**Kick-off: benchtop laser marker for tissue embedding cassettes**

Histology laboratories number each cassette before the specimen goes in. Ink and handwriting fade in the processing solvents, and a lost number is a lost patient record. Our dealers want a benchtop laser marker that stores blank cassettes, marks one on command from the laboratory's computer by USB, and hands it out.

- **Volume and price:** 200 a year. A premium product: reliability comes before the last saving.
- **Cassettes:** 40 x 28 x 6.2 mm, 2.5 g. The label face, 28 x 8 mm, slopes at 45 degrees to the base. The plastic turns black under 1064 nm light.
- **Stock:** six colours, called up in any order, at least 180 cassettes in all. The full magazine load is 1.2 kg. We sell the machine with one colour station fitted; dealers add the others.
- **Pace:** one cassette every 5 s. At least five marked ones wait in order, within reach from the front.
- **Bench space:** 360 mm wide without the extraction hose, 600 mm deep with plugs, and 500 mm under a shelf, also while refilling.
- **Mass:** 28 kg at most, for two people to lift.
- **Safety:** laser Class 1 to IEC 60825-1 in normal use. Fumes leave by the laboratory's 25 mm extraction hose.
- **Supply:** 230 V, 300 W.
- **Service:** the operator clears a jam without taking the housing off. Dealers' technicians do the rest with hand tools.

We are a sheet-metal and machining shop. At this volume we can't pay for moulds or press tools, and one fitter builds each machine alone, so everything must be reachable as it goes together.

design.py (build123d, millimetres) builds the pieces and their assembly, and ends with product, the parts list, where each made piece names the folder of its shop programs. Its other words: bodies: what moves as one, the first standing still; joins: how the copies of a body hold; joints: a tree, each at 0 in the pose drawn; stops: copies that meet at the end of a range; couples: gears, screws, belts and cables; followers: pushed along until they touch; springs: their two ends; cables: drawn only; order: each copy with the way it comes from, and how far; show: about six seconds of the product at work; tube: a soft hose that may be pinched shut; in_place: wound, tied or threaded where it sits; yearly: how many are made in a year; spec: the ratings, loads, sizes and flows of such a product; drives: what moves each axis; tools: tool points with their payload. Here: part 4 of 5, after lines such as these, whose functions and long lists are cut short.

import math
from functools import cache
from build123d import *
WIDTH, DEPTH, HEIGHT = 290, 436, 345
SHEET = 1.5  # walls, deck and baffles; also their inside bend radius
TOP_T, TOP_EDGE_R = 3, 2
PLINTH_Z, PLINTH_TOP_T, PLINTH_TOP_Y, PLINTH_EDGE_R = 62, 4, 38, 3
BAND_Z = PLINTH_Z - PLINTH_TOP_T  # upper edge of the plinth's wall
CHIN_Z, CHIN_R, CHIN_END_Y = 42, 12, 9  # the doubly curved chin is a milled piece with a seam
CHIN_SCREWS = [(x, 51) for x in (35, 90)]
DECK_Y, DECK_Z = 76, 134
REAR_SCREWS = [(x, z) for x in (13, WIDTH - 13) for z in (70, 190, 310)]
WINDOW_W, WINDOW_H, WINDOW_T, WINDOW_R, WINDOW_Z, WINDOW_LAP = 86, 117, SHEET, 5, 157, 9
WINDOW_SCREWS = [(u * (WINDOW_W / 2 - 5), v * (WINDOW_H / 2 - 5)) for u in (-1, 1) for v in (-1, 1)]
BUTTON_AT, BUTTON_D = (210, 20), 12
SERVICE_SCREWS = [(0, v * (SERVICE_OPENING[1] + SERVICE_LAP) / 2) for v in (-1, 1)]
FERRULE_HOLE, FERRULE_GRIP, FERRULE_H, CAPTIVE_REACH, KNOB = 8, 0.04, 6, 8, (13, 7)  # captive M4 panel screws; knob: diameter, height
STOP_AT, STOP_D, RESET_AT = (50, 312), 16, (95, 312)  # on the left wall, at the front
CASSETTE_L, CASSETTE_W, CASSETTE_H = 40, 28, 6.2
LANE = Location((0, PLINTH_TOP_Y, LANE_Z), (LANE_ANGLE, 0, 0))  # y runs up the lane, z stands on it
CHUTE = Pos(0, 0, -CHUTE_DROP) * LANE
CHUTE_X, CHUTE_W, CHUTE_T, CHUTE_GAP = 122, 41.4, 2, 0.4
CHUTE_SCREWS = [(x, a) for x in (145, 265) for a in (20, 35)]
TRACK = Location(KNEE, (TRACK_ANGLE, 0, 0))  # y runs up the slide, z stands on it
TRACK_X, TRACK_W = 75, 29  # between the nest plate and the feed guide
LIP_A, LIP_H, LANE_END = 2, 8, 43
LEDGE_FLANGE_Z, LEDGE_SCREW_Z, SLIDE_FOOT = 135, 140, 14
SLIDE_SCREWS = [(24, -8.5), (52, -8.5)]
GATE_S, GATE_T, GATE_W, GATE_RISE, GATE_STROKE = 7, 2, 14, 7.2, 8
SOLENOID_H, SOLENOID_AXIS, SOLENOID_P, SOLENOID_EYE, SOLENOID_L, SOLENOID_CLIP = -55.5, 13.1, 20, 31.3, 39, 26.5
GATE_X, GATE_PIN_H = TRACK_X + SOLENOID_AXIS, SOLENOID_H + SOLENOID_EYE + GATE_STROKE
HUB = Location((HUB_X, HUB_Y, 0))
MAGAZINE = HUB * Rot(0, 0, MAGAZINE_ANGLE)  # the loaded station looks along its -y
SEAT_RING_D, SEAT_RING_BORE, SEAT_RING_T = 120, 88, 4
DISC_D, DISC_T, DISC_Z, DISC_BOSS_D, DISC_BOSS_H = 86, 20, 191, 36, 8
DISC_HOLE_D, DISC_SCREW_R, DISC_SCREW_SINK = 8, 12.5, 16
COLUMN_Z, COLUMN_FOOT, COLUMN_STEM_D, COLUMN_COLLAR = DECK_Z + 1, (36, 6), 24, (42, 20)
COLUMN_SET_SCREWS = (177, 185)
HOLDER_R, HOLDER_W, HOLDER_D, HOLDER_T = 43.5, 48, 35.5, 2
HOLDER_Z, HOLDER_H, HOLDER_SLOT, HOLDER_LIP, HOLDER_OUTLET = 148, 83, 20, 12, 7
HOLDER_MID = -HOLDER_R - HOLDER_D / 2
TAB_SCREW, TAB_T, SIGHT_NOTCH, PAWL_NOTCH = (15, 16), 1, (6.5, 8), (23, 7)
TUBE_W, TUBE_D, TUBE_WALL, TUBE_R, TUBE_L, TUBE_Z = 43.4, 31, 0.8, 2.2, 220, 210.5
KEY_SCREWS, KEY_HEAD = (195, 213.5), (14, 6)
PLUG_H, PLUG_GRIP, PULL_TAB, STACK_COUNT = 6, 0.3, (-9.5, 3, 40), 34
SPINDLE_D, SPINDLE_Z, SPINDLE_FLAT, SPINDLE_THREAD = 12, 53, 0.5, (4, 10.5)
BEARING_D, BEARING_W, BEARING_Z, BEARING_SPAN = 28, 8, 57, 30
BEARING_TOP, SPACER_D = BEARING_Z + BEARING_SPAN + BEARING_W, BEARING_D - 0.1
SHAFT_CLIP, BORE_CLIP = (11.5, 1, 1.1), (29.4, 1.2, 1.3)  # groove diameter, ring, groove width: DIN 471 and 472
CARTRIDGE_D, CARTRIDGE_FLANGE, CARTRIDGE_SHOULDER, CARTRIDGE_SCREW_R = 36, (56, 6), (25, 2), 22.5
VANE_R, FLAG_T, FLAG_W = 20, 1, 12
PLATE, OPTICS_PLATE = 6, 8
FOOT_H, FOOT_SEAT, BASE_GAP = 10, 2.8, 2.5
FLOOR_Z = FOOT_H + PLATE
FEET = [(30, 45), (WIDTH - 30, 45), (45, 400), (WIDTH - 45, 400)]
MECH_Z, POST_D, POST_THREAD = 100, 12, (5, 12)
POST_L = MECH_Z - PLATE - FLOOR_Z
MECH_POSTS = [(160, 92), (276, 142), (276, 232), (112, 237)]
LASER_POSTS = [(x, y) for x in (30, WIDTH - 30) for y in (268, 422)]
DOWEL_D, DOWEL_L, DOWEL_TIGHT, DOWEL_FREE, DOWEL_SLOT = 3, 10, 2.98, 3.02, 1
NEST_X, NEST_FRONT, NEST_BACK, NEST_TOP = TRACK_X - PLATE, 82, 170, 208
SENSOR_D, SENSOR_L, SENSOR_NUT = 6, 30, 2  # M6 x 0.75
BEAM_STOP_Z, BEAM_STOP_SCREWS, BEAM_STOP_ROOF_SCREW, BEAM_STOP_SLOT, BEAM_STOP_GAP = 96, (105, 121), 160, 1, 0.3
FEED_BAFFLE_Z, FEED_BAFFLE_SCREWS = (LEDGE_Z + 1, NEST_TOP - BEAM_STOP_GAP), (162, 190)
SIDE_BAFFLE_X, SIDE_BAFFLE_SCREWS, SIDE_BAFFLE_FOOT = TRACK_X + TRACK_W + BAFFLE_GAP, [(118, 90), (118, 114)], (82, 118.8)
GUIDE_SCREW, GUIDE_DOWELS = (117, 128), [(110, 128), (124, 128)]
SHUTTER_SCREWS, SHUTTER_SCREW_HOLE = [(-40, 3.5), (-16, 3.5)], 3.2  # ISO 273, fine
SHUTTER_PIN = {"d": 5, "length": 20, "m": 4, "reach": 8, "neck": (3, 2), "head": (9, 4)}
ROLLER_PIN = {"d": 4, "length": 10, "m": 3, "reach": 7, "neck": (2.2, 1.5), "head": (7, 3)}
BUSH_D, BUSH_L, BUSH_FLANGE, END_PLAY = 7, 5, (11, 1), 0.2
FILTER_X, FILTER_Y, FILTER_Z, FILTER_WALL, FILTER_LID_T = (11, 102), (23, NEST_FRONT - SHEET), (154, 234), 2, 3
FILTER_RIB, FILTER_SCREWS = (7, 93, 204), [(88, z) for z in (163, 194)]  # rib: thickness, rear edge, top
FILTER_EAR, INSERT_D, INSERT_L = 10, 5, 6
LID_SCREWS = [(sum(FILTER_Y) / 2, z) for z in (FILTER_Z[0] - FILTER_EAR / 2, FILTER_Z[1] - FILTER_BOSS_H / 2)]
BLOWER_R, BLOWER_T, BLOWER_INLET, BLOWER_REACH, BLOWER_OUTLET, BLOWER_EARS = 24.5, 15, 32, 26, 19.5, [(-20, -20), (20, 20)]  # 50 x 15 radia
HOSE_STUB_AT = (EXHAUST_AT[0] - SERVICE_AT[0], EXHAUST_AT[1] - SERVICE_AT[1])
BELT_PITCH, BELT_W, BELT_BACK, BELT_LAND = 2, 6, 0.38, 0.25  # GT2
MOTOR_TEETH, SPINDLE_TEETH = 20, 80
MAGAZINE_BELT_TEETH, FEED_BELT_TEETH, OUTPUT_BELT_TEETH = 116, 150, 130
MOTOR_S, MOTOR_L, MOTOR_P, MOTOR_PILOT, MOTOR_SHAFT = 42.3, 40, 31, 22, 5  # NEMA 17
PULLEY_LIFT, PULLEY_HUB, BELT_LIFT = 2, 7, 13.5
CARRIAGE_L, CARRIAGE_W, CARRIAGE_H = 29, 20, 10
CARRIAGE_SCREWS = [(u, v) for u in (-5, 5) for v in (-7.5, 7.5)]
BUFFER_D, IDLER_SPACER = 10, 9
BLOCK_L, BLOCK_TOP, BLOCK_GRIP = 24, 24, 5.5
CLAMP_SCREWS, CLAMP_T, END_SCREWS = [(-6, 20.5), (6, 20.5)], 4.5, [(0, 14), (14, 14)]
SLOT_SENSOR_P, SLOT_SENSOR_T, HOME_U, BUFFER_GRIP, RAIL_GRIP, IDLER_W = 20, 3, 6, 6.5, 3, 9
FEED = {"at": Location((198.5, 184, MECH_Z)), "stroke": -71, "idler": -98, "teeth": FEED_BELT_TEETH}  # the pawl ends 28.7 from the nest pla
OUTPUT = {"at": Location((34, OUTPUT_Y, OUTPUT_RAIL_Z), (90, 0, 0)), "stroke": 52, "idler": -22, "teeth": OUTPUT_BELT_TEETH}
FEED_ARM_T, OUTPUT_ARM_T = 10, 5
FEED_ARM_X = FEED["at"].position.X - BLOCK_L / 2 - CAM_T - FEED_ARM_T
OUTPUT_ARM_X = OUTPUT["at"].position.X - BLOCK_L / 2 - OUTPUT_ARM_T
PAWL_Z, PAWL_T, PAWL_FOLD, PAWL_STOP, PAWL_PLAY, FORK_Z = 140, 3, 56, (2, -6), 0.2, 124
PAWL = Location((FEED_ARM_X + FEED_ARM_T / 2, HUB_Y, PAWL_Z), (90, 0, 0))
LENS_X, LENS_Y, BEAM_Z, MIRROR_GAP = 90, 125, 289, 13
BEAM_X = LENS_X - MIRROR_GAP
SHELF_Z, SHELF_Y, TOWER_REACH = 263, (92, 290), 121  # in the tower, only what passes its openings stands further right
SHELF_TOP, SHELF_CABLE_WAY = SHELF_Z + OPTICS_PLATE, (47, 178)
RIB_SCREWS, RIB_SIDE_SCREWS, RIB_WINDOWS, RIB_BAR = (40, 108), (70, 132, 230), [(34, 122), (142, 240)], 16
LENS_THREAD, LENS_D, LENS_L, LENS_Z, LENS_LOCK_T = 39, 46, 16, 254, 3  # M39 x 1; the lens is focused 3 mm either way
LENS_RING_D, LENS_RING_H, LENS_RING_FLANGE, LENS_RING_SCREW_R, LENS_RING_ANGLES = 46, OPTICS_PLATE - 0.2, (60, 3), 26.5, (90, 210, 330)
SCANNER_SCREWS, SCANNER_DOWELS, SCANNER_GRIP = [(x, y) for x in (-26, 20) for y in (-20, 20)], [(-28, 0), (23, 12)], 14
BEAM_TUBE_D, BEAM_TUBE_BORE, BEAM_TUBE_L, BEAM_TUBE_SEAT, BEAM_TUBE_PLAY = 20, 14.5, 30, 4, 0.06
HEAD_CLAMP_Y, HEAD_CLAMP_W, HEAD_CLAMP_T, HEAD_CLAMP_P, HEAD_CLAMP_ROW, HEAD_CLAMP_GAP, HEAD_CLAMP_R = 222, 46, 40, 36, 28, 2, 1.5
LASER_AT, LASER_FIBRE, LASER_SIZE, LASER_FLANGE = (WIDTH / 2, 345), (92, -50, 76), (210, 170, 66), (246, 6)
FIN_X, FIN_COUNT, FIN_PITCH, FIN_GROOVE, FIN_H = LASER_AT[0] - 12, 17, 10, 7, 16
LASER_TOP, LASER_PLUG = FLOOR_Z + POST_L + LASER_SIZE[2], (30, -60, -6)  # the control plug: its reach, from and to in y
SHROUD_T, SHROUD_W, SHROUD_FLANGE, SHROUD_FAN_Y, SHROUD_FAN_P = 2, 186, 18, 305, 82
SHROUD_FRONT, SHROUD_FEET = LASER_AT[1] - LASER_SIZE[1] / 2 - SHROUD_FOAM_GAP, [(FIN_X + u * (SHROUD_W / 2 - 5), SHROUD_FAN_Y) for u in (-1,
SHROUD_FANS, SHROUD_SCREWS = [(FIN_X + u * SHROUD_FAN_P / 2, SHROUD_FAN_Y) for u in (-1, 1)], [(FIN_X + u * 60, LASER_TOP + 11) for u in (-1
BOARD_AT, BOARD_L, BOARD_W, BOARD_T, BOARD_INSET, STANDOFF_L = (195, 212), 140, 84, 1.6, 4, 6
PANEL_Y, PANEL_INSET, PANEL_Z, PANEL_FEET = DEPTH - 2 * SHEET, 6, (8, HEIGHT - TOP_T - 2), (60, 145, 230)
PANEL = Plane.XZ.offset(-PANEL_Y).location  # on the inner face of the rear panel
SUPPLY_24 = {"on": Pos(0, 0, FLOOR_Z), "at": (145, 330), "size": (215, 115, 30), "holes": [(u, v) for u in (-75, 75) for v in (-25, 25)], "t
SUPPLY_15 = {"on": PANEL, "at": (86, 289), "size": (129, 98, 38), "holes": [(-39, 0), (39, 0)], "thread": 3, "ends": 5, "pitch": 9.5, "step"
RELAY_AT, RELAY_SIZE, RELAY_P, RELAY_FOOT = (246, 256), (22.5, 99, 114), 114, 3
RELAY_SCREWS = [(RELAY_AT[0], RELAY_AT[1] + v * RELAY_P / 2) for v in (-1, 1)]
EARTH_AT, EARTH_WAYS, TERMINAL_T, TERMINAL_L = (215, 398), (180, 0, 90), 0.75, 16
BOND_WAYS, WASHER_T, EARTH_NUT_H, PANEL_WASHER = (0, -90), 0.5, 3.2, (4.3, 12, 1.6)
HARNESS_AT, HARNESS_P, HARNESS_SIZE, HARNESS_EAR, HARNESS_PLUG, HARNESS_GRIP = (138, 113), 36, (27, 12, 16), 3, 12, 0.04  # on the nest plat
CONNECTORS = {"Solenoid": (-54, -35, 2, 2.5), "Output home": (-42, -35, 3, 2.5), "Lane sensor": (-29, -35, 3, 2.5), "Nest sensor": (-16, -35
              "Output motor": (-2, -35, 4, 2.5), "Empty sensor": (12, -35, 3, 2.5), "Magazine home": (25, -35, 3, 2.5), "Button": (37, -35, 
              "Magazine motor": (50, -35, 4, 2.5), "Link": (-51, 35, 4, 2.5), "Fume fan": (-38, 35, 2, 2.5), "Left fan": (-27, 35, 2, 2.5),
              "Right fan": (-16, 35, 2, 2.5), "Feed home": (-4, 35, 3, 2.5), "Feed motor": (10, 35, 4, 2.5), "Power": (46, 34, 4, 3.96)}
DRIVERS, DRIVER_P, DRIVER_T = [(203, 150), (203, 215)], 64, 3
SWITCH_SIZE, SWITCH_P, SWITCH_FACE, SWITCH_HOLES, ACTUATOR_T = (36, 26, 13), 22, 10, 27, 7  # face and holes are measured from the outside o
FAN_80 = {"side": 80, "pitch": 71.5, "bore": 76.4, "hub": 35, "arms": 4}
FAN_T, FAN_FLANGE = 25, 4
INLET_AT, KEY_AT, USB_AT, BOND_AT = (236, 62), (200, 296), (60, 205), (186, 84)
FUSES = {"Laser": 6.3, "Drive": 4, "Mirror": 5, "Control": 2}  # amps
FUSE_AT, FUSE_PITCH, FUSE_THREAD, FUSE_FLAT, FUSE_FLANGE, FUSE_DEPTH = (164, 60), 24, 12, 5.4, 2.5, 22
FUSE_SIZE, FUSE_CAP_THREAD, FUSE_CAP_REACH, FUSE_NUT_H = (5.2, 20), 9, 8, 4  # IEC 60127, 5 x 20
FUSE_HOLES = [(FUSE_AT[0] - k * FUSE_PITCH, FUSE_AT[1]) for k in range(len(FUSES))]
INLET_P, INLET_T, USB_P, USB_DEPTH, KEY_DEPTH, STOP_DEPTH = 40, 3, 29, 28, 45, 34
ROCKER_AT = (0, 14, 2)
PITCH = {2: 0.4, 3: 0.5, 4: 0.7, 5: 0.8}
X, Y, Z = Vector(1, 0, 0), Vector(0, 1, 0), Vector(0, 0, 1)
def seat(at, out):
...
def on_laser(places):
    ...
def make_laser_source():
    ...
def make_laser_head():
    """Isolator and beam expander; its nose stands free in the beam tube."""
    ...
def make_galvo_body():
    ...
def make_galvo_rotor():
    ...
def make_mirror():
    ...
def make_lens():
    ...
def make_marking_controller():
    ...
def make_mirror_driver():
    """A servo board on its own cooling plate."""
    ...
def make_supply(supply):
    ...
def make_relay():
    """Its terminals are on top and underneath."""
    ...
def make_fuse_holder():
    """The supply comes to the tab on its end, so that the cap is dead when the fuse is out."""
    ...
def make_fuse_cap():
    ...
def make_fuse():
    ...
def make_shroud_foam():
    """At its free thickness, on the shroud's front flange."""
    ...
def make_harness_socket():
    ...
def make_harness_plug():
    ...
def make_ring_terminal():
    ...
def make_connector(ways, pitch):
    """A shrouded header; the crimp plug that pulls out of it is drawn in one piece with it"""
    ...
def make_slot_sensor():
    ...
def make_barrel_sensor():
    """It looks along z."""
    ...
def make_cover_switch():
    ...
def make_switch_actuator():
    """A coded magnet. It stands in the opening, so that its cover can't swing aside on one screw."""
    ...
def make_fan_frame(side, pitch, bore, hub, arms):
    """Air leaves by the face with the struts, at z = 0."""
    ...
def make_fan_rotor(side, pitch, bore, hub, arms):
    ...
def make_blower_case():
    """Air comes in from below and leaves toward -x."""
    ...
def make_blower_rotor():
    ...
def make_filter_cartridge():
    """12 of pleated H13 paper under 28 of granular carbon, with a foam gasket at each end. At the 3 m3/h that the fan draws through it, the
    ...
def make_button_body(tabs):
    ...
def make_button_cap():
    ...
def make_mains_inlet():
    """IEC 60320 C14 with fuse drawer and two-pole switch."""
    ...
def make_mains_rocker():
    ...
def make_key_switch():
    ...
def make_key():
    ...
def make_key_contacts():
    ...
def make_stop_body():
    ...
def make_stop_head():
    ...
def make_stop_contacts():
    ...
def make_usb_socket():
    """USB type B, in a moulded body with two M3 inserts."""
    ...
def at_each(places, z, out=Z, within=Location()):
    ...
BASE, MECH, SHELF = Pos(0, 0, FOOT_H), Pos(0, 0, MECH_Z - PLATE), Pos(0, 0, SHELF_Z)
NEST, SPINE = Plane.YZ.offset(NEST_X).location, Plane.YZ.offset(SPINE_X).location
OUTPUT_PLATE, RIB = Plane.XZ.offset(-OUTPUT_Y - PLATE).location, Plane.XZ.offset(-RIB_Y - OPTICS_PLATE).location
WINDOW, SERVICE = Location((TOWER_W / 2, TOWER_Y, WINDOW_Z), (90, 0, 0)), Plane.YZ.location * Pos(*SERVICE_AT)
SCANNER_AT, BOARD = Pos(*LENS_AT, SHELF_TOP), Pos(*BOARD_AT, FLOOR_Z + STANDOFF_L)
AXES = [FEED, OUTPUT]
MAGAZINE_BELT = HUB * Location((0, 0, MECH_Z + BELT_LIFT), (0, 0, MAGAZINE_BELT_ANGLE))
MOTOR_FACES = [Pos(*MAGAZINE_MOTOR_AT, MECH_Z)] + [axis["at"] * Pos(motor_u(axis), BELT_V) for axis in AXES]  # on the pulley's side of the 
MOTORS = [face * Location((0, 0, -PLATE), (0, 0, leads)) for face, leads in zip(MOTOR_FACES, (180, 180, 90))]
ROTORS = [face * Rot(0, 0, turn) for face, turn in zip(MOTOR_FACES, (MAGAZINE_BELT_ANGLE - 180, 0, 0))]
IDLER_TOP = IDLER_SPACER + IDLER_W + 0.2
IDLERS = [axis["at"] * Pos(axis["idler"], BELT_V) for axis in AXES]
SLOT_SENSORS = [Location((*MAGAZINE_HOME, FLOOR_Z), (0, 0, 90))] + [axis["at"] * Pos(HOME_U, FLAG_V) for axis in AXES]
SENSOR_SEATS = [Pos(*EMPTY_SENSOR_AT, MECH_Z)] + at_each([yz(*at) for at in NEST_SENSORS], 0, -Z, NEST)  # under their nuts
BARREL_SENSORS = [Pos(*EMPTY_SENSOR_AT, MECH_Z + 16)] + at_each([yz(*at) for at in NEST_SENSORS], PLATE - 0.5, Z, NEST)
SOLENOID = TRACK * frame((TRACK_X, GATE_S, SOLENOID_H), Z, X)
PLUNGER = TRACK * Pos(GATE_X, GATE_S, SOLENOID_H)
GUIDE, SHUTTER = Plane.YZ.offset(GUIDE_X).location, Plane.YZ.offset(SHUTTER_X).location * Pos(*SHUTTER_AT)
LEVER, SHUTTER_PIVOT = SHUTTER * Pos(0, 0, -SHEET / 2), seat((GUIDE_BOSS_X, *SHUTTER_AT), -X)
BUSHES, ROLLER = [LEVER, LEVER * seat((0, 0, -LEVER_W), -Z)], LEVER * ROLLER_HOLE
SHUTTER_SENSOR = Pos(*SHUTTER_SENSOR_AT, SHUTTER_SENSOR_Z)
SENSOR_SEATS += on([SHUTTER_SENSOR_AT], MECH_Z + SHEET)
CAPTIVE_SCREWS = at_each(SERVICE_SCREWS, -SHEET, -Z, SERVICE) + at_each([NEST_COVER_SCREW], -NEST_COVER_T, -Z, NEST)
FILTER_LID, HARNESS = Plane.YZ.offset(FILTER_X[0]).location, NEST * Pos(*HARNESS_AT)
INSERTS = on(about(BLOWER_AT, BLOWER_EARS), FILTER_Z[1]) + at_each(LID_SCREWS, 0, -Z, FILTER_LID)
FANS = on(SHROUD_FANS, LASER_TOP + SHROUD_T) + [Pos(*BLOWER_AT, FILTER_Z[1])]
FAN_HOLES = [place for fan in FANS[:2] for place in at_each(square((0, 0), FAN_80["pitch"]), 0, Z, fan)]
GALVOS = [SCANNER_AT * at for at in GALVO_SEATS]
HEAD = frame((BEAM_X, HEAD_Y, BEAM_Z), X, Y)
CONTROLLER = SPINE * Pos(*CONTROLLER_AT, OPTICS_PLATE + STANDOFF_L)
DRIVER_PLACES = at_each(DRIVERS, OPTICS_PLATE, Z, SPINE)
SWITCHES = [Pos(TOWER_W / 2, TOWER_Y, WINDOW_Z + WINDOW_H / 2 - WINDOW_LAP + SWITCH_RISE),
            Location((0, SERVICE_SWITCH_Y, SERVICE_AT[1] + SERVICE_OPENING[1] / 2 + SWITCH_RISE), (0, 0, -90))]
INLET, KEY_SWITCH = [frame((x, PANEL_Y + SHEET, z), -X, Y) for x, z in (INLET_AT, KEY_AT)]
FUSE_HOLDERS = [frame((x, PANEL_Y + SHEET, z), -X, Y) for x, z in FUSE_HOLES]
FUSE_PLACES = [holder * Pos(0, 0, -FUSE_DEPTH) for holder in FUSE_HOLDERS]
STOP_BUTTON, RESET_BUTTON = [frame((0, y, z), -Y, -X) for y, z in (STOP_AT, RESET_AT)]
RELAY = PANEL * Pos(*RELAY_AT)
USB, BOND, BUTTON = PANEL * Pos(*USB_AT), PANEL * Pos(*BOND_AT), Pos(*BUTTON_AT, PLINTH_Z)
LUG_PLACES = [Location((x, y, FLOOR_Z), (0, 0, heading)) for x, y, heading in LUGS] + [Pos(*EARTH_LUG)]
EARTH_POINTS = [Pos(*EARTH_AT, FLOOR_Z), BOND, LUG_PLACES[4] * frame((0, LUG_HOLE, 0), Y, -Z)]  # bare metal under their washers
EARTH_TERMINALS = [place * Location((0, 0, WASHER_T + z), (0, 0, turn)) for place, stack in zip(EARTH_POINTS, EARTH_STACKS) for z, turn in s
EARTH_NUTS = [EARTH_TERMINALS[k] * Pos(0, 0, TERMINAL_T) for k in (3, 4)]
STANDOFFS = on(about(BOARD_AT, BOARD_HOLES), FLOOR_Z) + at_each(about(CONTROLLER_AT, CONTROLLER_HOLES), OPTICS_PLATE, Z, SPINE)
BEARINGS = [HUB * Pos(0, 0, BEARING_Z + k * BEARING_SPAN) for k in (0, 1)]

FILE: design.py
DOWELS = (on(BASE_DOWELS, FLOOR_Z + DOWEL_DEPTH - DOWEL_L) + on(SHELF_DOWELS, SHELF_Z - DOWEL_DEPTH) + on(about(LENS_AT, SCANNER_DOWELS), SHELF_TOP - DOWEL_L / 2)
          + on(HEAD_CLAMP_DOWELS, SHELF_TOP + DOWEL_DEPTH - DOWEL_L) + on(GUIDE_DOWELS, MECH_Z + DOWEL_DEPTH - DOWEL_L))
PAWL_PINS = [PAWL * Pos(x, z, -DOWEL_L / 2) for x, z in ((0, 0), PAWL_STOP)]
BUFFERS = [place for axis in AXES for place in at_each(buffer_holes(axis), 0, Z, axis["at"])]
CLINCH_NUTS = {3: at_each(WINDOW_SCREWS, -SHEET, -Z, WINDOW) + at_each(CHUTE_SCREWS, -CHUTE_T - SHEET, -Z, CHUTE),
               4: at_each(REAR_SCREWS, 0, Z, PANEL) + at_each(SERVICE_SCREWS, SHEET, Z, SERVICE) + at_each(SHROUD_SCREWS, SHROUD_T, Z, PANEL)}
SMALL_PULLEY, LARGE_PULLEY = (MOTOR_TEETH, MOTOR_SHAFT, 16, 16, 3), (SPINDLE_TEETH, SPINDLE_D, 26, 55, 4)
TUBE = MAGAZINE * Pos(0, HOLDER_MID, TUBE_Z)
TAB = MAGAZINE * frame((TAB_SCREW[0], -HOLDER_R - HOLDER_D, HOLDER_Z + TAB_SCREW[1]), X, -Y)
LANE_CASSETTE = LANE * Location((TRACK_X + TRACK_W / 2, LIP_A + CASSETTE_L / 2, 0), (0, 0, -90))

# Each kind of screw: standard, thread, length, and the faces that the heads bear on.
# Set screws, shoulder screws, and all screws on the magazine, the motors, the idlers, the shutter and the pushers, go in with medium threadlocker.
CAP, BUTTON_HEAD, PAN, SUNK, SET = "ISO4762", "ISO7380", "ISO7045", "ISO10642", "ISO4026"
SCREWS = {
    "Foot screw": (CAP, 4, 8, on(FEET, FOOT_H - FOOT_SEAT, -Z)),
    "Post screw": (CAP, 5, 16, on(MECH_POSTS + LASER_POSTS, FOOT_H, -Z) + on(MECH_POSTS, MECH_Z) + on(LASER_POSTS, FLOOR_Z + POST_L + LASER_FLANGE[1])),
    "Main supply screw": (CAP, 4, 10, on(about(SUPPLY_24["at"], SUPPLY_24["holes"]), FOOT_H, -Z)),
    "Mirror supply screw": (BUTTON_HEAD, 3, 6, at_each(about(SUPPLY_15["at"], SUPPLY_15["holes"]), -SHEET, -Z, PANEL)),
    "Relay screw": (BUTTON_HEAD, 4, 10, at_each(RELAY_SCREWS, -SHEET, -Z, PANEL)),
    "Earth screw": (CAP, 4, 8, on([EARTH_AT], FLOOR_Z + WASHER_T + len(EARTH_WAYS) * TERMINAL_T)),
    "Earth stud screw": (CAP, 4, 12, at_each([BOND_AT], -SHEET, -Z, PANEL)),
    "Housing earth screw": (CAP, 4, 6, [EARTH_TERMINALS[-1] * Pos(0, 0, TERMINAL_T)]),
    "Board screw": (CAP, 3, 6, [place * Pos(0, 0, STANDOFF_L + BOARD_T) for place in STANDOFFS]),
    "Sensor screw": (CAP, 3, 8, [place * Pos(0, v * SLOT_SENSOR_P / 2, SLOT_SENSOR_T) for place in SLOT_SENSORS for v in (-1, 1)]),
    "Switch screw": (CAP, 4, 20, [screw for place in SWITCHES for screw in at_each(pair((0, SWITCH_HOLES), SWITCH_P), -SWITCH_SIZE[2], -Z, place)]),
    "Socket screw": (CAP, 3, 8, at_each(pair((0, 0), HARNESS_P), -HARNESS_EAR, -Z, HARNESS)),
    "Upright screw": (CAP, 3, 12, on(UPRIGHT_FEET, FOOT_H, -Z)),
    "Frame screw": (CAP, 4, 16, on(OPTICS_FEET, FOOT_H, -Z) + on(SHELF_SCREWS, SHELF_TOP) + at_each([(RIB_MID, z) for z in RIB_SIDE_SCREWS], 0, -Z, SPINE)),
    "Motor screw": (CAP, 3, 10, [face * Pos(*at) for face in MOTOR_FACES for at in square((0, 0), MOTOR_P)]),
    "Pulley set screw": (SET, 3, 5, [rotor * seat((0, MOTOR_SHAFT / 2 - SPINDLE_FLAT + 5, PULLEY_LIFT + PULLEY_HUB / 2), Y) for rotor in ROTORS]),
    "Spindle set screw": (SET, 4, 8, [MAGAZINE * seat((0, SPINDLE_D / 2 - SPINDLE_FLAT + 8, z), Y) for z in (PULLEY_SCREW_Z, *COLUMN_SET_SCREWS)]),
    "Bearing housing screw": (CAP, 4, 12, at_each(CARTRIDGE_SCREWS, MECH_Z - PLATE - CARTRIDGE_FLANGE[1], -Z, HUB)),
    "Magazine flag screw": (CAP, 4, 10, at_each([(0, 0)], SPINDLE_Z - FLAG_T, -Z, MAGAZINE)),
    "Rail screw": (CAP, 3, 8, [place for axis in AXES for place in at_each(rail_holes(axis), RAIL_GRIP, Z, axis["at"])]),
    "Buffer screw": (CAP, 3, 12, [place * Pos(0, 0, BUFFER_GRIP) for place in BUFFERS]),
    "Idler screw": (CAP, 5, 25, [place * Pos(0, 0, IDLER_TOP + 1) for place in IDLERS]),
    "Carriage screw": (CAP, 3, 8, [place for axis in AXES for place in at_each(CARRIAGE_SCREWS, CARRIAGE_H + BLOCK_GRIP, Z, axis["at"])]),
    "Belt clamp screw": (CAP, 3, 10, [axis["at"] * seat((u, BLOCK_SIDE + CLAMP_T, w), Y) for axis in AXES for u, w in CLAMP_SCREWS]),
    "Flag screw": (CAP, 3, 8, [axis["at"] * seat((BLOCK_L / 2 + FLAG_T, v, w), X) for axis in AXES for v, w in END_SCREWS]),
    "Feed arm screw": (CAP, 3, 16, [seat((FEED_ARM_X, *at), -X) for at in arm_screws(FEED)]),
    "Output arm screw": (CAP, 3, 12, [seat((OUTPUT_ARM_X, *at), -X) for at in arm_screws(OUTPUT) + pusher_screws()]),
    "Solenoid screw": (CAP, 3, 8, at_each(SOLENOID_SCREWS, 0, -Z, NEST)),
    "Slide screw": (CAP, 3, 6, at_each([yz(TRACK, *at) for at in SLIDE_SCREWS], PLATE + SHEET, Z, NEST) + [seat((NEST_MID, NEST_BACK + SHEET, LEDGE_SCREW_Z), Y)]),
    "Slide foot screw": (CAP, 4, 6, on([SLIDE_FOOT_SCREW], FLOOR_Z + SHEET)),
    "Guide screw": (CAP, 4, 16, on([GUIDE_SCREW], MECH_Z - PLATE, -Z)),
    "Shutter screw": (BUTTON_HEAD, 3, 8, at_each(SHUTTER_SCREWS, SHEET / 2, Z, SHUTTER)),
    "Baffle screw": (CAP, 3, 6, [seat((NEST_MID, NEST_FRONT - SHEET, z), -Y) for z in BEAM_STOP_SCREWS]
                     + [seat((NEST_MID, NEST_BACK + SHEET, z), Y) for z in FEED_BAFFLE_SCREWS] + on(SIDE_BAFFLE_SCREWS, MECH_Z + SHEET)
                     + on([(NEST_MID, BEAM_STOP_ROOF_SCREW)], NEST_TOP + SHEET)),
    "Filter holder screw": (CAP, 4, 12, at_each(FILTER_SCREWS, -FILTER_RIB[0], -Z, NEST)),
    "Filter screw": (CAP, 4, 8, at_each(LID_SCREWS, -FILTER_LID_T, -Z, FILTER_LID)),
    "Fume fan screw": (CAP, 4, 20, at_each(BLOWER_EARS, BLOWER_T, Z, FANS[2])),
    "Driver screw": (CAP, 3, 10, at_each(DRIVER_SCREWS, OPTICS_PLATE + DRIVER_T, Z, SPINE)),
    "Lens ring screw": (CAP, 3, 10, on(about(LENS_AT, LENS_RING_SCREWS), SHELF_Z - LENS_RING_FLANGE[1], -Z)),
    "Scanner screw": (CAP, 4, 20, at_each(SCANNER_SCREWS, SCANNER_GRIP, Z, SCANNER_AT)),
    "Galvo set screw": (SET, 4, 10, [SCANNER_AT * seat(at, out) * Pos(0, 0, 10 - wall - 0.01) for at, out, wall in GALVO_SET_SCREWS]),
    "Clamp foot screw": (CAP, 4, 16, on(HEAD_CLAMP_FEET, SHELF_Z, -Z)),
    "Head clamp screw": (CAP, 4, 30, on(HEAD_CLAMP_SCREWS, BEAM_Z + BEAM_H)),
    "Chin screw": (CAP, 4, 8, [seat((x, SHEET, z), Y) for x, z in CHIN_SCREWS]),
    "Window screw": (PAN, 3, 6, at_each(WINDOW_SCREWS, WINDOW_T, Z, WINDOW)),
    "Housing screw": (CAP, 4, 10, on(LUG_SCREWS, FOOT_H, -Z)),
    "Chute screw": (SUNK, 3, 6, at_each(CHUTE_SCREWS, 0, Z, CHUTE)),
    "Round plate screw": (SUNK, 2, 5, at_each(ROUND_PLATE_SCREWS, DECK_Z, Z, HUB)),
    "Panel screw": (BUTTON_HEAD, 4, 8, at_each(REAR_SCREWS, -2 * SHEET - PANEL_WASHER[2], -Z, PANEL)),
    "Panel foot screw": (BUTTON_HEAD, 3, 8, at_each([(x, FOOT_H + PLATE / 2) for x in PANEL_FEET], -SHEET, -Z, PANEL)),
    "Shroud screw": (BUTTON_HEAD, 4, 8, at_each(SHROUD_SCREWS, -SHEET, -Z, PANEL)),
    "Shroud foot screw": (CAP, 3, 8, on(SHROUD_FEET, LASER_TOP + SHROUD_T)),
    "Fan screw": (SUNK, 3, 30, [hole * seat((0, 0, -SHROUD_T), -Z) for hole in FAN_HOLES]),
    "Inlet screw": (SUNK, 3, 8, at_each(pair((0, 0), INLET_P), INLET_T, Z, INLET)),
    "USB screw": (PAN, 3, 6, at_each(pair((0, 0), USB_P), -SHEET, -Z, USB)),
    "Disc screw": (CAP, 4, 20, at_each([polar(DISC_SCREW_R, a) for a in (30, 150, 270)], DISC_Z + DISC_T + DISC_BOSS_H - DISC_SCREW_SINK, Z, MAGAZINE)),
    "Holder screw": (SUNK, 3, 8, [MAGAZINE * seat((0, -HOLDER_R - HOLDER_T, z), -Y) for z in KEY_SCREWS]),
    "Tab screw": (PAN, 3, 3, [TAB * Pos(0, 0, TAB_T)]),  # 2 mm of thread is all that the holder has; it bears only the flap
}


def copies(piece, places):
    return [place * piece for place in places]


def screws(name):
    standard, d, length, places = SCREWS[name]
    return copies(make_screw(standard, d, length), places)


if __name__ == "__main__":
    assembly = Compound(children=[
        Location() * make_tower_wrap(),  # Tower wrap-1
        Location() * make_side_wrap(),  # Side wrap-1
        Location() * make_deck(),  # Deck-1
        Pos(0, 0, HEIGHT - TOP_T) * make_top_plate(),  # Top plate-1
        Pos(0, 0, BAND_Z) * make_plinth_top(),  # Plinth top-1
        HUB * Pos(0, 0, DECK_Z - SHEET - SEAT_RING_T) * make_seat_ring(),  # Seat ring-1
        *copies(make_lug(), LUG_PLACES),  # Lug
        Pos(0, 0, CHIN_Z) * make_chin(),  # Chin-1
        HUB * Pos(0, 0, DECK_Z - SHEET) * make_round_plate(),  # Round plate-1
        WINDOW * make_window_cover(),  # Window cover-1
        SERVICE * make_service_cover(),  # Service cover-1
        SERVICE * Pos(*HOSE_STUB_AT) * make_hose_stub(),  # Hose stub-1
        *copies(make_ferrule(), CAPTIVE_SCREWS),  # Captive screw ferrule
        *copies(make_captive_screw(), CAPTIVE_SCREWS),  # Captive screw
        CHUTE * make_chute(),  # Chute-1
        PANEL * make_rear_panel(),  # Rear panel-1
        *copies(make_ring(*PANEL_WASHER), at_each(REAR_SCREWS, -2 * SHEET, -Z, PANEL)),  # Panel washer
        *copies(make_clinch_nut(3), CLINCH_NUTS[3]),  # Clinch nut M3
        *copies(make_clinch_nut(4), CLINCH_NUTS[4]),  # Clinch nut M4
        BASE * make_base_plate(),  # Base plate-1
        *copies(make_rubber_foot(), on(FEET, FOOT_H)),  # Rubber foot
        *copies(make_post(), on(LASER_POSTS, FLOOR_Z)),  # Post
        *copies(make_pilot_post(), on(MECH_POSTS, FLOOR_Z)),  # Pilot post
        *copies(make_dowel(), DOWELS),  # Dowel
        MECH * make_mechanism_plate(),  # Mechanism plate-1
        OUTPUT_PLATE * make_output_plate(),  # Output plate-1
        NEST * make_nest_plate(),  # Nest plate-1
        NEST * make_nest_cover(),  # Nest cover-1
        SPINE * make_optics_spine(),  # Optics spine-1
        RIB * make_optics_rib(),  # Optics rib-1
        SHELF * make_optics_shelf(),  # Optics shelf-1
        HUB * Pos(0, 0, CARTRIDGE_Z) * make_bearing_housing(),  # Bearing housing-1
        *copies(make_ring(17.1, BEARING_D, BEARING_W), BEARINGS),  # Bearing outer ring
        *copies(make_ring(SPINDLE_D, 17.1, BEARING_W), BEARINGS),  # Bearing inner ring
        BEARINGS[0] * Pos(0, 0, BEARING_W) * make_bearing_spacer(),  # Bearing spacer-1
        HUB * Pos(0, 0, BEARING_TOP) * make_bore_circlip(),  # Bore circlip-1
        *copies(make_shaft_circlip(), [MAGAZINE * Pos(0, 0, z) for z in (BEARING_Z - SHAFT_CLIP[1], BEARING_TOP, COLUMN_Z - SHAFT_CLIP[1])]),  # Shaft circlip
        MAGAZINE * Pos(0, 0, SPINDLE_Z) * make_spindle(),  # Spindle-1
        MAGAZINE * Pos(0, 0, SPINDLE_Z) * make_magazine_flag(),  # Magazine flag-1
        MAGAZINE * Pos(0, 0, MECH_Z + PULLEY_LIFT) * make_pulley(*LARGE_PULLEY),  # Spindle pulley-1
        MAGAZINE * Pos(0, 0, COLUMN_Z) * make_column(),  # Column-1
        MAGAZINE * Pos(0, 0, DISC_Z) * make_hub_disc(),  # Hub disc-1
        MAGAZINE * Pos(0, 0, HOLDER_Z) * make_holder(),  # Holder-1
        MAGAZINE * Pos(0, 0, DISC_Z) * make_holder_key(),  # Holder key-1
        TAB * make_outlet_tab(),  # Outlet tab-1
        TUBE * make_tube(),  # Tube-1
        TUBE * make_tube_plug(),  # Tube plug-1
        TUBE * Pos(0, 0, PLUG_H) * make_cassette_stack(),  # Cassette stack-1
        LANE_CASSETTE * make_cassette(),  # Cassette-1
        *copies(make_stepper_body(), MOTORS),  # Stepper motor
        *copies(make_stepper_shaft(), [rotor * Pos(0, 0, -PLATE) for rotor in ROTORS]),  # Stepper shaft
        *copies(make_pulley(*SMALL_PULLEY), [rotor * Pos(0, 0, PULLEY_LIFT) for rotor in ROTORS]),  # Motor pulley
        MAGAZINE_BELT * make_belt(SPINDLE_TEETH, MOTOR_TEETH, MAGAZINE_BELT_TEETH),  # Magazine belt-1
        IDLERS[0] * Pos(0, 0, BELT_LIFT) * make_belt(MOTOR_TEETH, MOTOR_TEETH, FEED_BELT_TEETH),  # Feed belt-1
        IDLERS[1] * Pos(0, 0, BELT_LIFT) * make_belt(MOTOR_TEETH, MOTOR_TEETH, OUTPUT_BELT_TEETH),  # Output belt-1
        *copies(make_ring(5.2, 8, IDLER_SPACER - 0.2), IDLERS),  # Idler spacer
        *copies(make_ring(5, 8, IDLER_W + 0.4), [place * Pos(0, 0, IDLER_SPACER - 0.2) for place in IDLERS]),  # Idler bearing
        *copies(make_idler_wheel(), [place * Pos(0, 0, IDLER_SPACER) for place in IDLERS]),  # Idler pulley

        *copies(make_ring(5.3, 10, 1), [place * Pos(0, 0, IDLER_TOP) for place in IDLERS]),  # Idler washer
        FEED["at"] * make_rail(FEED),  # Feed rail-1
        OUTPUT["at"] * make_rail(OUTPUT),  # Output rail-1
        FEED["at"] * make_carriage(),  # Feed carriage-1
        OUTPUT["at"] * make_carriage(),  # Output carriage-1
        *copies(make_buffer(), BUFFERS),  # Buffer
        *copies(make_carriage_block(), [axis["at"] for axis in AXES]),  # Carriage block
        *copies(make_belt_clamp(), [axis["at"] for axis in AXES]),  # Belt clamp
        *copies(make_pusher_flag(), [axis["at"] for axis in AXES]),  # Pusher flag
        Plane.YZ.offset(FEED_ARM_X).location * make_feed_arm(),  # Feed arm-1
        PAWL * make_feed_pawl(),  # Feed pawl-1
        *copies(make_dowel(), PAWL_PINS),  # Pawl pin
        Location() * make_shutter_cam(),  # Shutter cam-1
        GUIDE * make_feed_guide(),  # Feed guide-1
        SHUTTER * make_shutter(),  # Shutter-1
        LEVER * make_shutter_lever(),  # Shutter lever-1
        *copies(make_bush(), BUSHES),  # Shutter bush
        SHUTTER_PIVOT * make_shoulder_screw(**SHUTTER_PIN),  # Shutter pin-1
        ROLLER * Pos(0, 0, END_PLAY / 2) * make_shutter_roller(),  # Shutter roller-1
        ROLLER * make_shoulder_screw(**ROLLER_PIN),  # Roller pin-1
        SHUTTER_SENSOR * make_barrel_sensor(),  # Shutter sensor-1
        Plane.YZ.offset(OUTPUT_ARM_X).location * make_output_arm(),  # Output arm-1
        LANE * Pos(OUTPUT_ARM_X + OUTPUT_ARM_T, 0, 0) * make_pusher_block(),  # Pusher block-1
        Location() * make_slide(),  # Slide-1
        SOLENOID * make_solenoid_frame(),  # Solenoid-1
        PLUNGER * Pos(0, 0, GATE_STROKE) * make_solenoid_plunger(),  # Solenoid plunger-1
        PLUNGER * Pos(0, 0, SOLENOID_L / 2) * make_solenoid_spring(),  # Solenoid spring-1
        TRACK * Location((GATE_X, GATE_S, 0), (90, 0, 0)) * make_gate_blade(),  # Gate blade-1
        TRACK * seat((GATE_X, GATE_S - DOWEL_L / 2, GATE_PIN_H), Y) * make_spring_pin(),  # Gate pin-1
        Location() * make_side_baffle(),  # Side baffle-1
        Plane.XZ.offset(-NEST_BACK).location * make_feed_baffle(),  # Feed baffle-1
        Location() * make_beam_stop(),  # Beam stop-1
        Location() * make_filter_holder(),  # Filter holder-1
        *copies(make_insert(), INSERTS),  # Filter insert
        Location() * make_filter_cartridge(),  # Carbon filter-1
        FILTER_LID * make_filter_lid(),  # Filter lid-1
        FANS[2] * make_blower_case(),  # Fume fan-1
        FANS[2] * make_blower_rotor(),  # Fume fan rotor-1
        Location() * make_fin_shroud(),  # Fin shroud-1
        Pos(FIN_X, SHROUD_FRONT, LASER_TOP - SHROUD_T) * make_shroud_foam(),  # Shroud foam-1
        *copies(make_nut(3, 5.5, 2.4), [hole * Pos(0, 0, FAN_T) for hole in FAN_HOLES]),  # Fan nut
        *copies(make_fan_frame(**FAN_80), FANS[:2]),  # Cooling fan
        *copies(make_fan_rotor(**FAN_80), FANS[:2]),  # Cooling fan rotor
        Pos(*LASER_AT, FLOOR_Z + POST_L) * make_laser_source(),  # Laser source-1
        HEAD * make_laser_head(),  # Laser head-1
        frame((BEAM_X, HEAD_CLAMP_Y - HEAD_CLAMP_T / 2, BEAM_Z), -X, Y) * make_head_clamp(),  # Head clamp-1
        HEAD * Pos(0, 0, -BEAM_TUBE_L) * make_beam_tube(),  # Beam tube-1
        SCANNER_AT * make_scanner_block(),  # Scanner block-1
        *copies(make_galvo_body(), GALVOS),  # Galvanometer
        *copies(make_galvo_rotor(), GALVOS),  # Galvanometer rotor
        *copies(make_mirror(), GALVOS),  # Mirror
        Pos(*LENS_AT, SHELF_Z) * make_lens_ring(),  # Lens ring-1
        Pos(*LENS_AT, LENS_Z) * make_lens(),  # Lens-1
        Pos(*LENS_AT, SHELF_Z - LENS_RING_FLANGE[1] - LENS_LOCK_T) * make_ring(LENS_THREAD, LENS_D, LENS_LOCK_T),  # Lens lock ring-1
        CONTROLLER * make_marking_controller(),  # Marking controller-1
        *copies(make_mirror_driver(), DRIVER_PLACES),  # Mirror driver
        BOARD * make_motion_board(),  # Motion board-1
        *copies(make_standoff(), STANDOFFS),  # Standoff
        *copies(make_connector(2, 2.5), at_each([c[:2] for c in CONNECTORS.values() if c[2:] == (2, 2.5)], BOARD_T, Z, BOARD)),  # Two-way connector
        *copies(make_connector(3, 2.5), at_each([c[:2] for c in CONNECTORS.values() if c[2:] == (3, 2.5)], BOARD_T, Z, BOARD)),  # Three-way connector
        *copies(make_connector(4, 2.5), at_each([c[:2] for c in CONNECTORS.values() if c[2:] == (4, 2.5)], BOARD_T, Z, BOARD)),  # Four-way connector
        BOARD * Pos(*CONNECTORS["Power"][:2], BOARD_T) * make_connector(*CONNECTORS["Power"][2:]),  # Power connector-1
        SUPPLY_24["on"] * Pos(*SUPPLY_24["at"]) * make_supply(SUPPLY_24),  # Main supply-1
        SUPPLY_15["on"] * Pos(*SUPPLY_15["at"]) * make_supply(SUPPLY_15),  # Mirror supply-1
        RELAY * make_relay(),  # Power relay-1
        *copies(make_nut(4, 7, EARTH_NUT_H), at_each(RELAY_SCREWS, RELAY_FOOT, Z, PANEL)),  # Relay nut
        *copies(make_fuse_holder(), FUSE_HOLDERS),  # Fuse holder
        *copies(make_nut(FUSE_THREAD, 14, FUSE_NUT_H), at_each(FUSE_HOLES, 0, Z, PANEL)),  # Fuse holder nut
        *copies(make_fuse_cap(), FUSE_HOLDERS),  # Fuse cap
        FUSE_PLACES[0] * make_fuse(),  # Laser fuse-1
        FUSE_PLACES[1] * make_fuse(),  # Drive fuse-1
        FUSE_PLACES[2] * make_fuse(),  # Mirror fuse-1
        FUSE_PLACES[3] * make_fuse(),  # Control fuse-1
        HARNESS * make_harness_socket(),  # Housing socket-1
        HARNESS * make_harness_plug(),  # Housing plug-1
        *copies(make_ring_terminal(), EARTH_TERMINALS),  # Earth terminal
        *copies(make_ring(4.3, 8, WASHER_T), EARTH_POINTS),  # Toothed washer
        *copies(make_nut(4, 7, EARTH_NUT_H), EARTH_NUTS),  # Earth nut
        *copies(make_slot_sensor(), SLOT_SENSORS),  # Home sensor
        *copies(make_barrel_sensor(), BARREL_SENSORS),  # Cassette sensor
        *copies(make_nut(SENSOR_D, 8, SENSOR_NUT), SENSOR_SEATS),  # Sensor nut
        *copies(make_switch_plate(), SWITCHES),  # Switch plate
        *copies(make_cover_switch(), SWITCHES),  # Cover switch
        *copies(make_switch_actuator(), SWITCHES),  # Cover switch actuator
        RESET_BUTTON * make_button_body(2),  # Reset button-1
        RESET_BUTTON * make_button_cap(),  # Reset button cap-1
        RESET_BUTTON * Pos(0, 0, -SHEET - 3) * make_nut(BUTTON_D, 14, 3),  # Reset button nut-1
        BUTTON * make_button_body(4),  # Start button-1
        BUTTON * make_button_cap(),  # Start button cap-1
        BUTTON * Pos(0, 0, -PLINTH_TOP_T - 3) * make_nut(BUTTON_D, 14, 3),  # Start button nut-1
        INLET * make_mains_inlet(),  # Mains inlet-1
        INLET * Pos(*ROCKER_AT) * make_mains_rocker(),  # Mains rocker-1
        *copies(make_nut(3, 5.5, 2.4), at_each(pair((0, 0), INLET_P), -SHEET, -Z, INLET)),  # Inlet nut
        KEY_SWITCH * make_key_switch(),  # Key switch-1
        KEY_SWITCH * make_key(),  # Key-1
        KEY_SWITCH * Pos(0, 0, -SHEET - 5) * make_ring(22, 28.6, 5),  # Key switch nut-1
        KEY_SWITCH * make_key_contacts(),  # Key switch contacts-1
        STOP_BUTTON * make_stop_body(),  # Stop button-1
        STOP_BUTTON * make_stop_head(),  # Stop button head-1
        STOP_BUTTON * Pos(0, 0, -SHEET - 4) * make_ring(STOP_D, 20, 4),  # Stop button nut-1
        STOP_BUTTON * make_stop_contacts(),  # Stop button contacts-1
        USB * make_usb_socket(),  # USB socket-1
        *screws("Foot screw"),  # Foot screw
        *screws("Post screw"),  # Post screw
        *screws("Main supply screw"),  # Main supply screw
        *screws("Mirror supply screw"),  # Mirror supply screw
        *screws("Relay screw"),  # Relay screw
        *screws("Earth screw"),  # Earth screw
        *screws("Earth stud screw"),  # Earth stud screw
        *screws("Housing earth screw"),  # Housing earth screw
        *screws("Board screw"),  # Board screw
        *screws("Sensor screw"),  # Sensor screw
        *screws("Switch screw"),  # Switch screw
        *screws("Socket screw"),  # Socket screw
        *screws("Upright screw"),  # Upright screw
        *screws("Frame screw"),  # Frame screw
        *screws("Motor screw"),  # Motor screw
        *screws("Pulley set screw"),  # Pulley set screw
        *screws("Spindle set screw"),  # Spindle set screw
        *screws("Bearing housing screw"),  # Bearing housing screw
        *screws("Magazine flag screw"),  # Magazine flag screw
        *screws("Rail screw"),  # Rail screw
        *screws("Buffer screw"),  # Buffer screw
        *screws("Idler screw"),  # Idler screw
        *screws("Carriage screw"),  # Carriage screw
        *screws("Belt clamp screw"),  # Belt clamp screw
        *screws("Flag screw"),  # Flag screw
        *screws("Feed arm screw"),  # Feed arm screw
        *screws("Output arm screw"),  # Output arm screw
        *screws("Solenoid screw"),  # Solenoid screw
        *screws("Slide screw"),  # Slide screw
        *screws("Slide foot screw"),  # Slide foot screw
        *screws("Guide screw"),  # Guide screw
        *screws("Shutter screw"),  # Shutter screw
        *screws("Baffle screw"),  # Baffle screw
        *screws("Filter holder screw"),  # Filter holder screw
        *screws("Filter screw"),  # Filter screw
        *screws("Fume fan screw"),  # Fume fan screw
        *screws("Driver screw"),  # Driver screw
        *screws("Lens ring screw"),  # Lens ring screw
        *screws("Scanner screw"),  # Scanner screw
        *screws("Galvo set screw"),  # Galvo set screw
        *screws("Clamp foot screw"),  # Clamp foot screw
        *screws("Head clamp screw"),  # Head clamp screw
        *screws("Chin screw"),  # Chin screw
        *screws("Window screw"),  # Window screw
        *screws("Housing screw"),  # Housing screw
        *screws("Chute screw"),  # Chute screw
        *screws("Round plate screw"),  # Round plate screw
        *screws("Panel screw"),  # Panel screw
        *screws("Panel foot screw"),  # Panel foot screw
        *screws("Shroud screw"),  # Shroud screw
        *screws("Shroud foot screw"),  # Shroud foot screw
        *screws("Fan screw"),  # Fan screw
        *screws("Inlet screw"),  # Inlet screw
        *screws("USB screw"),  # USB screw
        *screws("Disc screw"),  # Disc screw
        *screws("Holder screw"),  # Holder screw
        *screws("Tab screw"),  # Tab screw
    ])


# ---------------------------------------------------------------- The product

def made(name, material, finish, **more):
    return name, {"folder": name.lower().replace(" ", "_"), "material": material, "finish": finish, **more}


def bought(name, what, material=None, finish=None, grams=None, **more):
    given = {"material": material, "finish": finish, "grams": grams}
    return name, {"bought": what, **{key: value for key, value in given.items() if value}, **more}


def thread(d, start, end, pitch=None, male=False):
    return {"male": male, "d": d, "pitch": pitch or PITCH[d], "from": list(start), "to": list(end)}


def holes(d, places, z0, z1):
    return [thread(d, (x, y, z0), (x, y, z1)) for x, y in places]


def some(name, *numbers):
    """Copies by number; without numbers, all of a kind of screw."""
    return [f"{name}-{n}" for n in numbers or range(1, len(SCREWS[name][3]) + 1)]


def one(*names):
    return [f"{name}-1" for name in names]


def point(place, *at):
    return [round(c, 3) for c in (place * Pos(*at or (0, 0, 0))).position]


def way(place, axis=Z):
    return [round(c, 5) for c in (place * Pos(axis)).position - place.position]


def joint(name, kind, place, on="frame", axis=Z, **more):
    return {"name": name, "type": kind, "on": on, "moves": name, "at": point(place), "axis": way(place, axis), **more}


def put(names, side, travel):
    return {"put": names, "from": list(side), "travel": travel}


def drive_in(name, *numbers, above=10):
    """Screws that go in the same way."""
    _, _, length, places = SCREWS[name]
    return put(some(name, *numbers), way(places[numbers[0] - 1 if numbers else 0]), length + above)


def group(name, *steps):
    return {"group": name, "steps": list(steps)}


def first(name):
    return {"put": [name]}


STEEL, PLATE_ALLOY, SHEET_ALLOY, STAINLESS = "steel DC01", "aluminium 6061-T6", "aluminium 5052-H32", "stainless steel 304"
WHITE, BLACK, NATURAL = "#e4e4e0 paint", "black anodised", "aluminium"
STEPPER = "NEMA 17 stepper motor with socket, 42 x 40, D shaft 5, 0.42 N m, 1.7 A"
GATE_SOLENOID = "pull solenoid 24 V, 12 W, frame 39 x 28 x 24, stroke 10, with return spring"
GALVO, LASER = "galvanometer scanner motor, +-15 V, 0.005 N m", "pulsed fibre laser 1064 nm, 10 W out, 24 V 5 A, with output head"
IDLER, F_THETA = "timing idler pulley GT2, 20 teeth, with ball bearings, bore 5", "f-theta lens 100 mm, 1064 nm, M39 x 1, with lock ring"
COOLING_FAN, FUME_FAN = "axial fan 80 x 80 x 25, 24 V 4.8 W, 100 m3/h, 90 Pa", "radial fan 50 x 50 x 15, 24 V 2.4 W, 9 m3/h, 250 Pa"
COVER_SWITCH = "coded magnetic safety switch 36 x 26 x 13, two channels, on within 5 mm"
PUSH_BUTTON, RESET = "stainless push button switch 12 mm, momentary, green cap lit at 24 V, 2 A", "stainless push button switch 12 mm, momentary, blue cap, 2 A"
MAINS_INLET = "IEC C14 mains inlet with two-pole switch and fuse T 4 A, 250 V"
CAPTIVE_SCREW, FUSE_HOLDER = "press-in captive panel screw M4, knurled knob 13, hole 8", "panel fuse holder for 5 x 20, screw cap, 10 A, 250 V, hole 12 with flat"
KEY_LOCK, EMERGENCY_STOP = "key switch 22 mm, maintained, 1 NO, 3 A", "emergency stop switch 16 mm, twist release, 2 NC, positive opening, 3 A"
RAILS = [f"profile rail and carriage miniature 9, standard, {abs(axis['stroke']) + CARRIAGE_L - 1} long, 1.86 kN" for axis in AXES]
SCREW_FINISH = {**dict.fromkeys(("Window screw", "Disc screw", "Holder screw", "Round plate screw"), "black steel"), "Chute screw": "stainless steel", "Tab screw": "copper"}

pieces = dict([
    *[made(name, STEEL, WHITE) for name in ("Tower wrap", "Side wrap", "Deck", "Round plate", "Service cover", "Window cover")],
    made("Rear panel", "galvanised steel DX51D", "zinc steel"),
    *[made(name, "mild steel S235", WHITE) for name in ("Top plate", "Plinth top", "Seat ring", "Lug", "Switch plate", "Hose stub")],
    made("Chin", PLATE_ALLOY, WHITE),
    *[made(name, STAINLESS, "stainless steel") for name in ("Chute", "Slide", "Gate blade", "Shutter cam", "Pusher flag", "Magazine flag")],
    made("Feed pawl", "stainless steel 303", "stainless steel"),
    made("Spindle", "stainless steel 303", "ground steel"),
    *[made(name, PLATE_ALLOY, NATURAL) for name in ("Base plate", "Post", "Pilot post", "Output plate", "Bearing housing", "Bearing spacer", "Carriage block", "Output arm")],
    *[made(name, PLATE_ALLOY, BLACK) for name in ("Mechanism plate", "Nest plate", "Optics spine", "Optics rib", "Optics shelf", "Scanner block",
                                                  "Beam tube", "Head clamp", "Feed arm", "Feed guide", "Column", "Hub disc", "Holder key", "Shutter lever", "Nest cover")],
    *[made(name, SHEET_ALLOY, BLACK) for name in ("Holder", "Shutter", "Side baffle", "Feed baffle", "Beam stop")],
    made("Fin shroud", SHEET_ALLOY, NATURAL),
    made("Lens ring", PLATE_ALLOY, BLACK, threads=[thread(LENS_THREAD, (0, 0, -LENS_RING_FLANGE[1]), (0, 0, LENS_RING_H), 1)]),
    *[made(name, "acetal (POM)", "black plastic") for name in ("Pusher block", "Shutter roller")],
    made("Outlet tab", "silicone", "black rubber"),
    *[made(name, "PA12", "dark grey plastic") for name in ("Filter holder", "Filter lid")],
    made("Tube", "PVC", "clear"),
    made("Motion board", "FR4", "green"),
    bought("Tube plug", "end plug of a cassette refill, with pull tab", "TPE", "#6fbf3a plastic", 3),
    # Only laser-markable cassettes serve: their additive takes up 1064 nm and turns black, which plain acetal does not
    bought("Cassette stack", f"{STACK_COUNT} laser-markable tissue embedding cassettes", "acetal", "#e6d23c plastic", 2.5 * STACK_COUNT, prop=True),
    bought("Cassette", "laser-markable tissue embedding cassette 40 x 28 x 6.2", "acetal", "#e6d23c plastic", 2.5, prop=True),
    *[bought(name, f"{standard} M{d}x{length}", finish=SCREW_FINISH.get(name)) for name, (standard, d, length, _) in SCREWS.items()
      if name != "Galvo set screw"],
    bought("Galvo set screw", "brass-tipped socket set screw M4x10", "steel, 45H", "black steel", 0.7, threads=[thread(4, (0, 0, 0), (0, 0, -9.1), male=True)]),  # screw and tip in one
    *[bought(name, f"ISO2338 {DOWEL_D}x{DOWEL_L}") for name in ("Dowel", "Pawl pin")],
    *[bought(name, "shoulder screw {d} x {length}, M{m}, 12.9".format(**pin), "alloy steel 12.9", "blackened steel", grams,
             threads=[thread(pin["m"], (0, 0, -pin["neck"][1]), (0, 0, -pin["reach"]), male=True)]) for name, pin, grams in (("Shutter pin", SHUTTER_PIN, 5.5), ("Roller pin", ROLLER_PIN, 2.1))],
    bought("Shutter bush", "flanged plain bush 5 x 7 x 5, flange 11, plastic", "filled pa6 with solid lubricant", "dark grey plastic", 0.22),
    bought("Captive screw", CAPTIVE_SCREW, "stainless steel", "stainless steel", 8, threads=[thread(4, (0, 0, 0), (0, 0, -CAPTIVE_REACH), male=True)]),
    bought("Captive screw ferrule", CAPTIVE_SCREW, "stainless steel", "stainless steel", 3.5),
    bought("Shroud foam", "self-adhesive EPDM foam strip 15 x 3, cut to length", "foam", "black rubber", 1.3),
    bought("Gate pin", "slotted spring pin ISO 8752 3 x 10, heavy duty, 6.32 kN", "spring steel", "oiled spring steel", 0.33, flexible=True),
    bought("Idler washer", "ISO7089 M5"),
    bought("Clinch nut M3", "CLINCH M3"),
    bought("Clinch nut M4", "CLINCH M4"),
    bought("Filter insert", f"INSERT M4x{INSERT_L}"),
    bought("Panel washer", "heavy washer DIN 7349, M4", "steel", "zinc steel", 1.2),
    *[bought(name, "ISO4032 M4") for name in ("Earth nut", "Relay nut")],
    *[bought(name, "ISO4032 M3") for name in ("Inlet nut", "Fan nut")],
    bought("Bearing outer ring", "BEARING 6001"),
    bought("Bearing inner ring", "BEARING 6001"),
    bought("Shaft circlip", "shaft circlip DIN 471 12 x 1, groove 11.5 x 1.1", "spring steel", "blackened steel", 0.5),
    bought("Bore circlip", "bore circlip DIN 472 28 x 1.2, groove 29.4 x 1.3", "spring steel", "blackened steel", 1.8),
    bought("Standoff", "brass standoff M3 x 6 + 6, male-female, tapped 5 deep", "brass", "brass", 1.4,
           threads=[thread(3, (0, 0, 0), (0, 0, -6), male=True), thread(3, (0, 0, STANDOFF_L), (0, 0, 1))]),
    bought("Rubber foot", "rubber foot 20 x 10 with steel washer, screw hole M4, 9 kg", "rubber", "black rubber", 3.4),
    bought("Buffer", "polyurethane stop buffer 10 x 9.5 with steel sleeve, screw hole M3", "polyurethane rubber", "#c8862a rubber", 1),
    bought("Stepper motor", STEPPER, "laminated steel", "black paint", 276, threads=holes(3, square((0, 0), MOTOR_P), 0, -4.5)),
    bought("Stepper shaft", STEPPER, "stainless steel 303", "ground steel", 4),
    bought("Motor pulley", "timing pulley GT2, 20 teeth, 6 mm belt, bore 5", "aluminium 6061", NATURAL, 6,
           threads=[thread(3, (0, SMALL_PULLEY[2] / 2, PULLEY_HUB / 2), (0, MOTOR_SHAFT / 2, PULLEY_HUB / 2))]),
    bought("Spindle pulley", "timing pulley GT2, 80 teeth, 6 mm belt, bore 12", "aluminium 6061", NATURAL, 54,
           threads=[thread(4, (0, LARGE_PULLEY[2] / 2, PULLEY_HUB / 2), (0, SPINDLE_D / 2, PULLEY_HUB / 2))]),
    *[bought(name, f"timing belt GT2, 6 wide, endless, {teeth * BELT_PITCH} long, {teeth} teeth", "rubber", "black rubber", round(teeth * 0.014, 1), flexible=True)
      for name, teeth in (("Magazine belt", MAGAZINE_BELT_TEETH), ("Feed belt", FEED_BELT_TEETH), ("Output belt", OUTPUT_BELT_TEETH))],
    bought("Belt clamp", "timing belt clamp plate GT2, 6 mm", "aluminium 6061", NATURAL, 3),
    bought("Idler pulley", IDLER, "aluminium 6061", NATURAL, 3),
    bought("Idler bearing", IDLER, "bearing steel", "steel", 2.5),
    bought("Idler spacer", "round spacer M5, outside 8", "stainless steel 303", "steel", 2),
    *[entry for name, rail, grams in zip(("Feed", "Output"), RAILS, (36, 30)) for entry in (
        bought(f"{name} rail", rail, "bearing steel", "ground steel", grams),
        bought(f"{name} carriage", rail, "bearing steel", "ground steel", 16, threads=holes(3, CARRIAGE_SCREWS, CARRIAGE_H, CARRIAGE_H - 3)))],
    bought("Solenoid", GATE_SOLENOID, "zinc steel", "zinc steel", 95, threads=holes(3, pair((0, 0), SOLENOID_P), 0, 1.6)),
    bought("Solenoid plunger", GATE_SOLENOID, "nickel-plated steel", "steel", 26),
    bought("Solenoid spring", GATE_SOLENOID, "spring steel", "steel", 0.4, flexible=True),
    bought("Laser source", LASER, "aluminium", "#3a4656 paint", 4000, threads=holes(3, on_laser(SHROUD_FEET), LASER_SIZE[2], LASER_SIZE[2] - 8)),
    bought("Laser head", LASER, "aluminium", "#b08d3c paint", 260),
    bought("Galvanometer", GALVO, "steel", "stainless steel", 40),
    bought("Galvanometer rotor", GALVO, "steel", "steel", 1.5),
    bought("Mirror", "scan mirror for a 7 mm beam, 1064 nm", "coated glass", "chrome", 0.5),
    bought("Lens", F_THETA, "glass in aluminium", BLACK, 90, threads=[thread(LENS_THREAD, (0, 0, 0), (0, 0, 14), 1, True)]),
    bought("Lens lock ring", F_THETA, "aluminium", BLACK, 4, threads=[thread(LENS_THREAD, (0, 0, 0), (0, 0, LENS_LOCK_T), 1)]),
    bought("Marking controller", "USB laser marking controller card, 5 V 2 W", "FR4", "#1f6b3a plastic", 55),
    bought("Mirror driver", "galvanometer servo driver board, +-15 V, 1.5 A peak", "aluminium and FR4", "#1f6b3a plastic", 70),
    *[bought(name, f"JST XH keyed header with its crimp plug, {ways} ways, 3 A", "PA66", "white plastic", 0.3 * ways)
      for name, ways in (("Two-way connector", 2), ("Three-way connector", 3), ("Four-way connector", 4))],
    bought("Power connector", "JST VH keyed header with its crimp plug, 4 ways, 10 A", "PA66", "white plastic", 3),
    *[bought(name, what, "aluminium", NATURAL, grams, threads=holes(supply["thread"], supply["holes"], 0, 5)) for name, what, grams, supply in (
        ("Main supply", "enclosed power supply 24 V 350 W, 14.6 A, 215 x 115 x 30", 760, SUPPLY_24),
        ("Mirror supply", "enclosed DC-DC power supply 24 V to +-15 V, 100 W, 3.3 A a rail, 129 x 98 x 38", 420, SUPPLY_15))],
    bought("Power relay", "two-channel safety relay 24 V 2.5 W, monitored manual reset, four force-guided double contacts of 8 A, screw feet", "PA6", "#e2c21e plastic", 190),
    bought("Fuse holder", FUSE_HOLDER, "PBT and brass", "black plastic", 4.5,
           threads=[thread(FUSE_THREAD, (0, 0, -SHEET), (0, 0, -FUSE_CAP_REACH - 4), 1, True), thread(FUSE_CAP_THREAD, (0, 0, FUSE_FLANGE), (0, 0, -FUSE_CAP_REACH - 1.5), 1)]),
    bought("Fuse holder nut", FUSE_HOLDER, "PA6", "black plastic", 0.3, threads=[thread(FUSE_THREAD, (0, 0, 0), (0, 0, FUSE_NUT_H), 1)]),
    bought("Fuse cap", "screw cap of a 5 x 20 fuse holder", "PBT and brass", "black plastic", 1.8, threads=[thread(FUSE_CAP_THREAD, (0, 0, FUSE_FLANGE), (0, 0, -FUSE_CAP_REACH), 1, True)]),
    *[bought(f"{name} fuse", f"ceramic cartridge fuse 5 x 20, quick-acting, F {amps} A H, 250 V", "ceramic and brass", "white plastic", 1) for name, amps in FUSES.items()],
    bought("Housing socket", "keyed connector socket, 12 ways, 9 A, with screw ears", "PA66", "white plastic", 6),
    bought("Housing plug", "keyed and latching connector plug, 12 ways, 9 A", "PA66", "white plastic", 5),
    bought("Earth terminal", "crimp ring terminal M4, 0.5-1.5 mm2", "copper, tinned", "tin", 0.6),
    bought("Toothed washer", "toothed lock washer DIN 6797 A, M4", "spring steel", "zinc steel", 0.1),
    bought("Home sensor", "slot photoelectric sensor, 5 mm gap, 5-24 V, NPN", "PBT", "black plastic", 4),
    *[bought(name, what, "stainless steel", "stainless steel", 6, threads=[thread(SENSOR_D, (0, 0, 0), (0, 0, 4 - SENSOR_L), 0.75, True)]) for name, what in (
        ("Cassette sensor", "laser-spot diffuse photoelectric sensor M6 x 0.75, reach set up to 100 mm, 5-24 V, NPN"),
        ("Shutter sensor", "inductive sensor M6 x 0.75, flush, 1.5 mm on all metals, 5-24 V, PNP, normally open"))],
    bought("Sensor nut", "thin lock nut M6 x 0.75", "nickel brass", "nickel", 0.5, threads=[thread(SENSOR_D, (0, 0, 0), (0, 0, SENSOR_NUT), 0.75)]),
    bought("Cover switch", COVER_SWITCH, "PBT", "black plastic", 22),
    bought("Cover switch actuator", "coded magnet 36 x 13 x 7 for a safety switch", "PBT", "black plastic", 9),
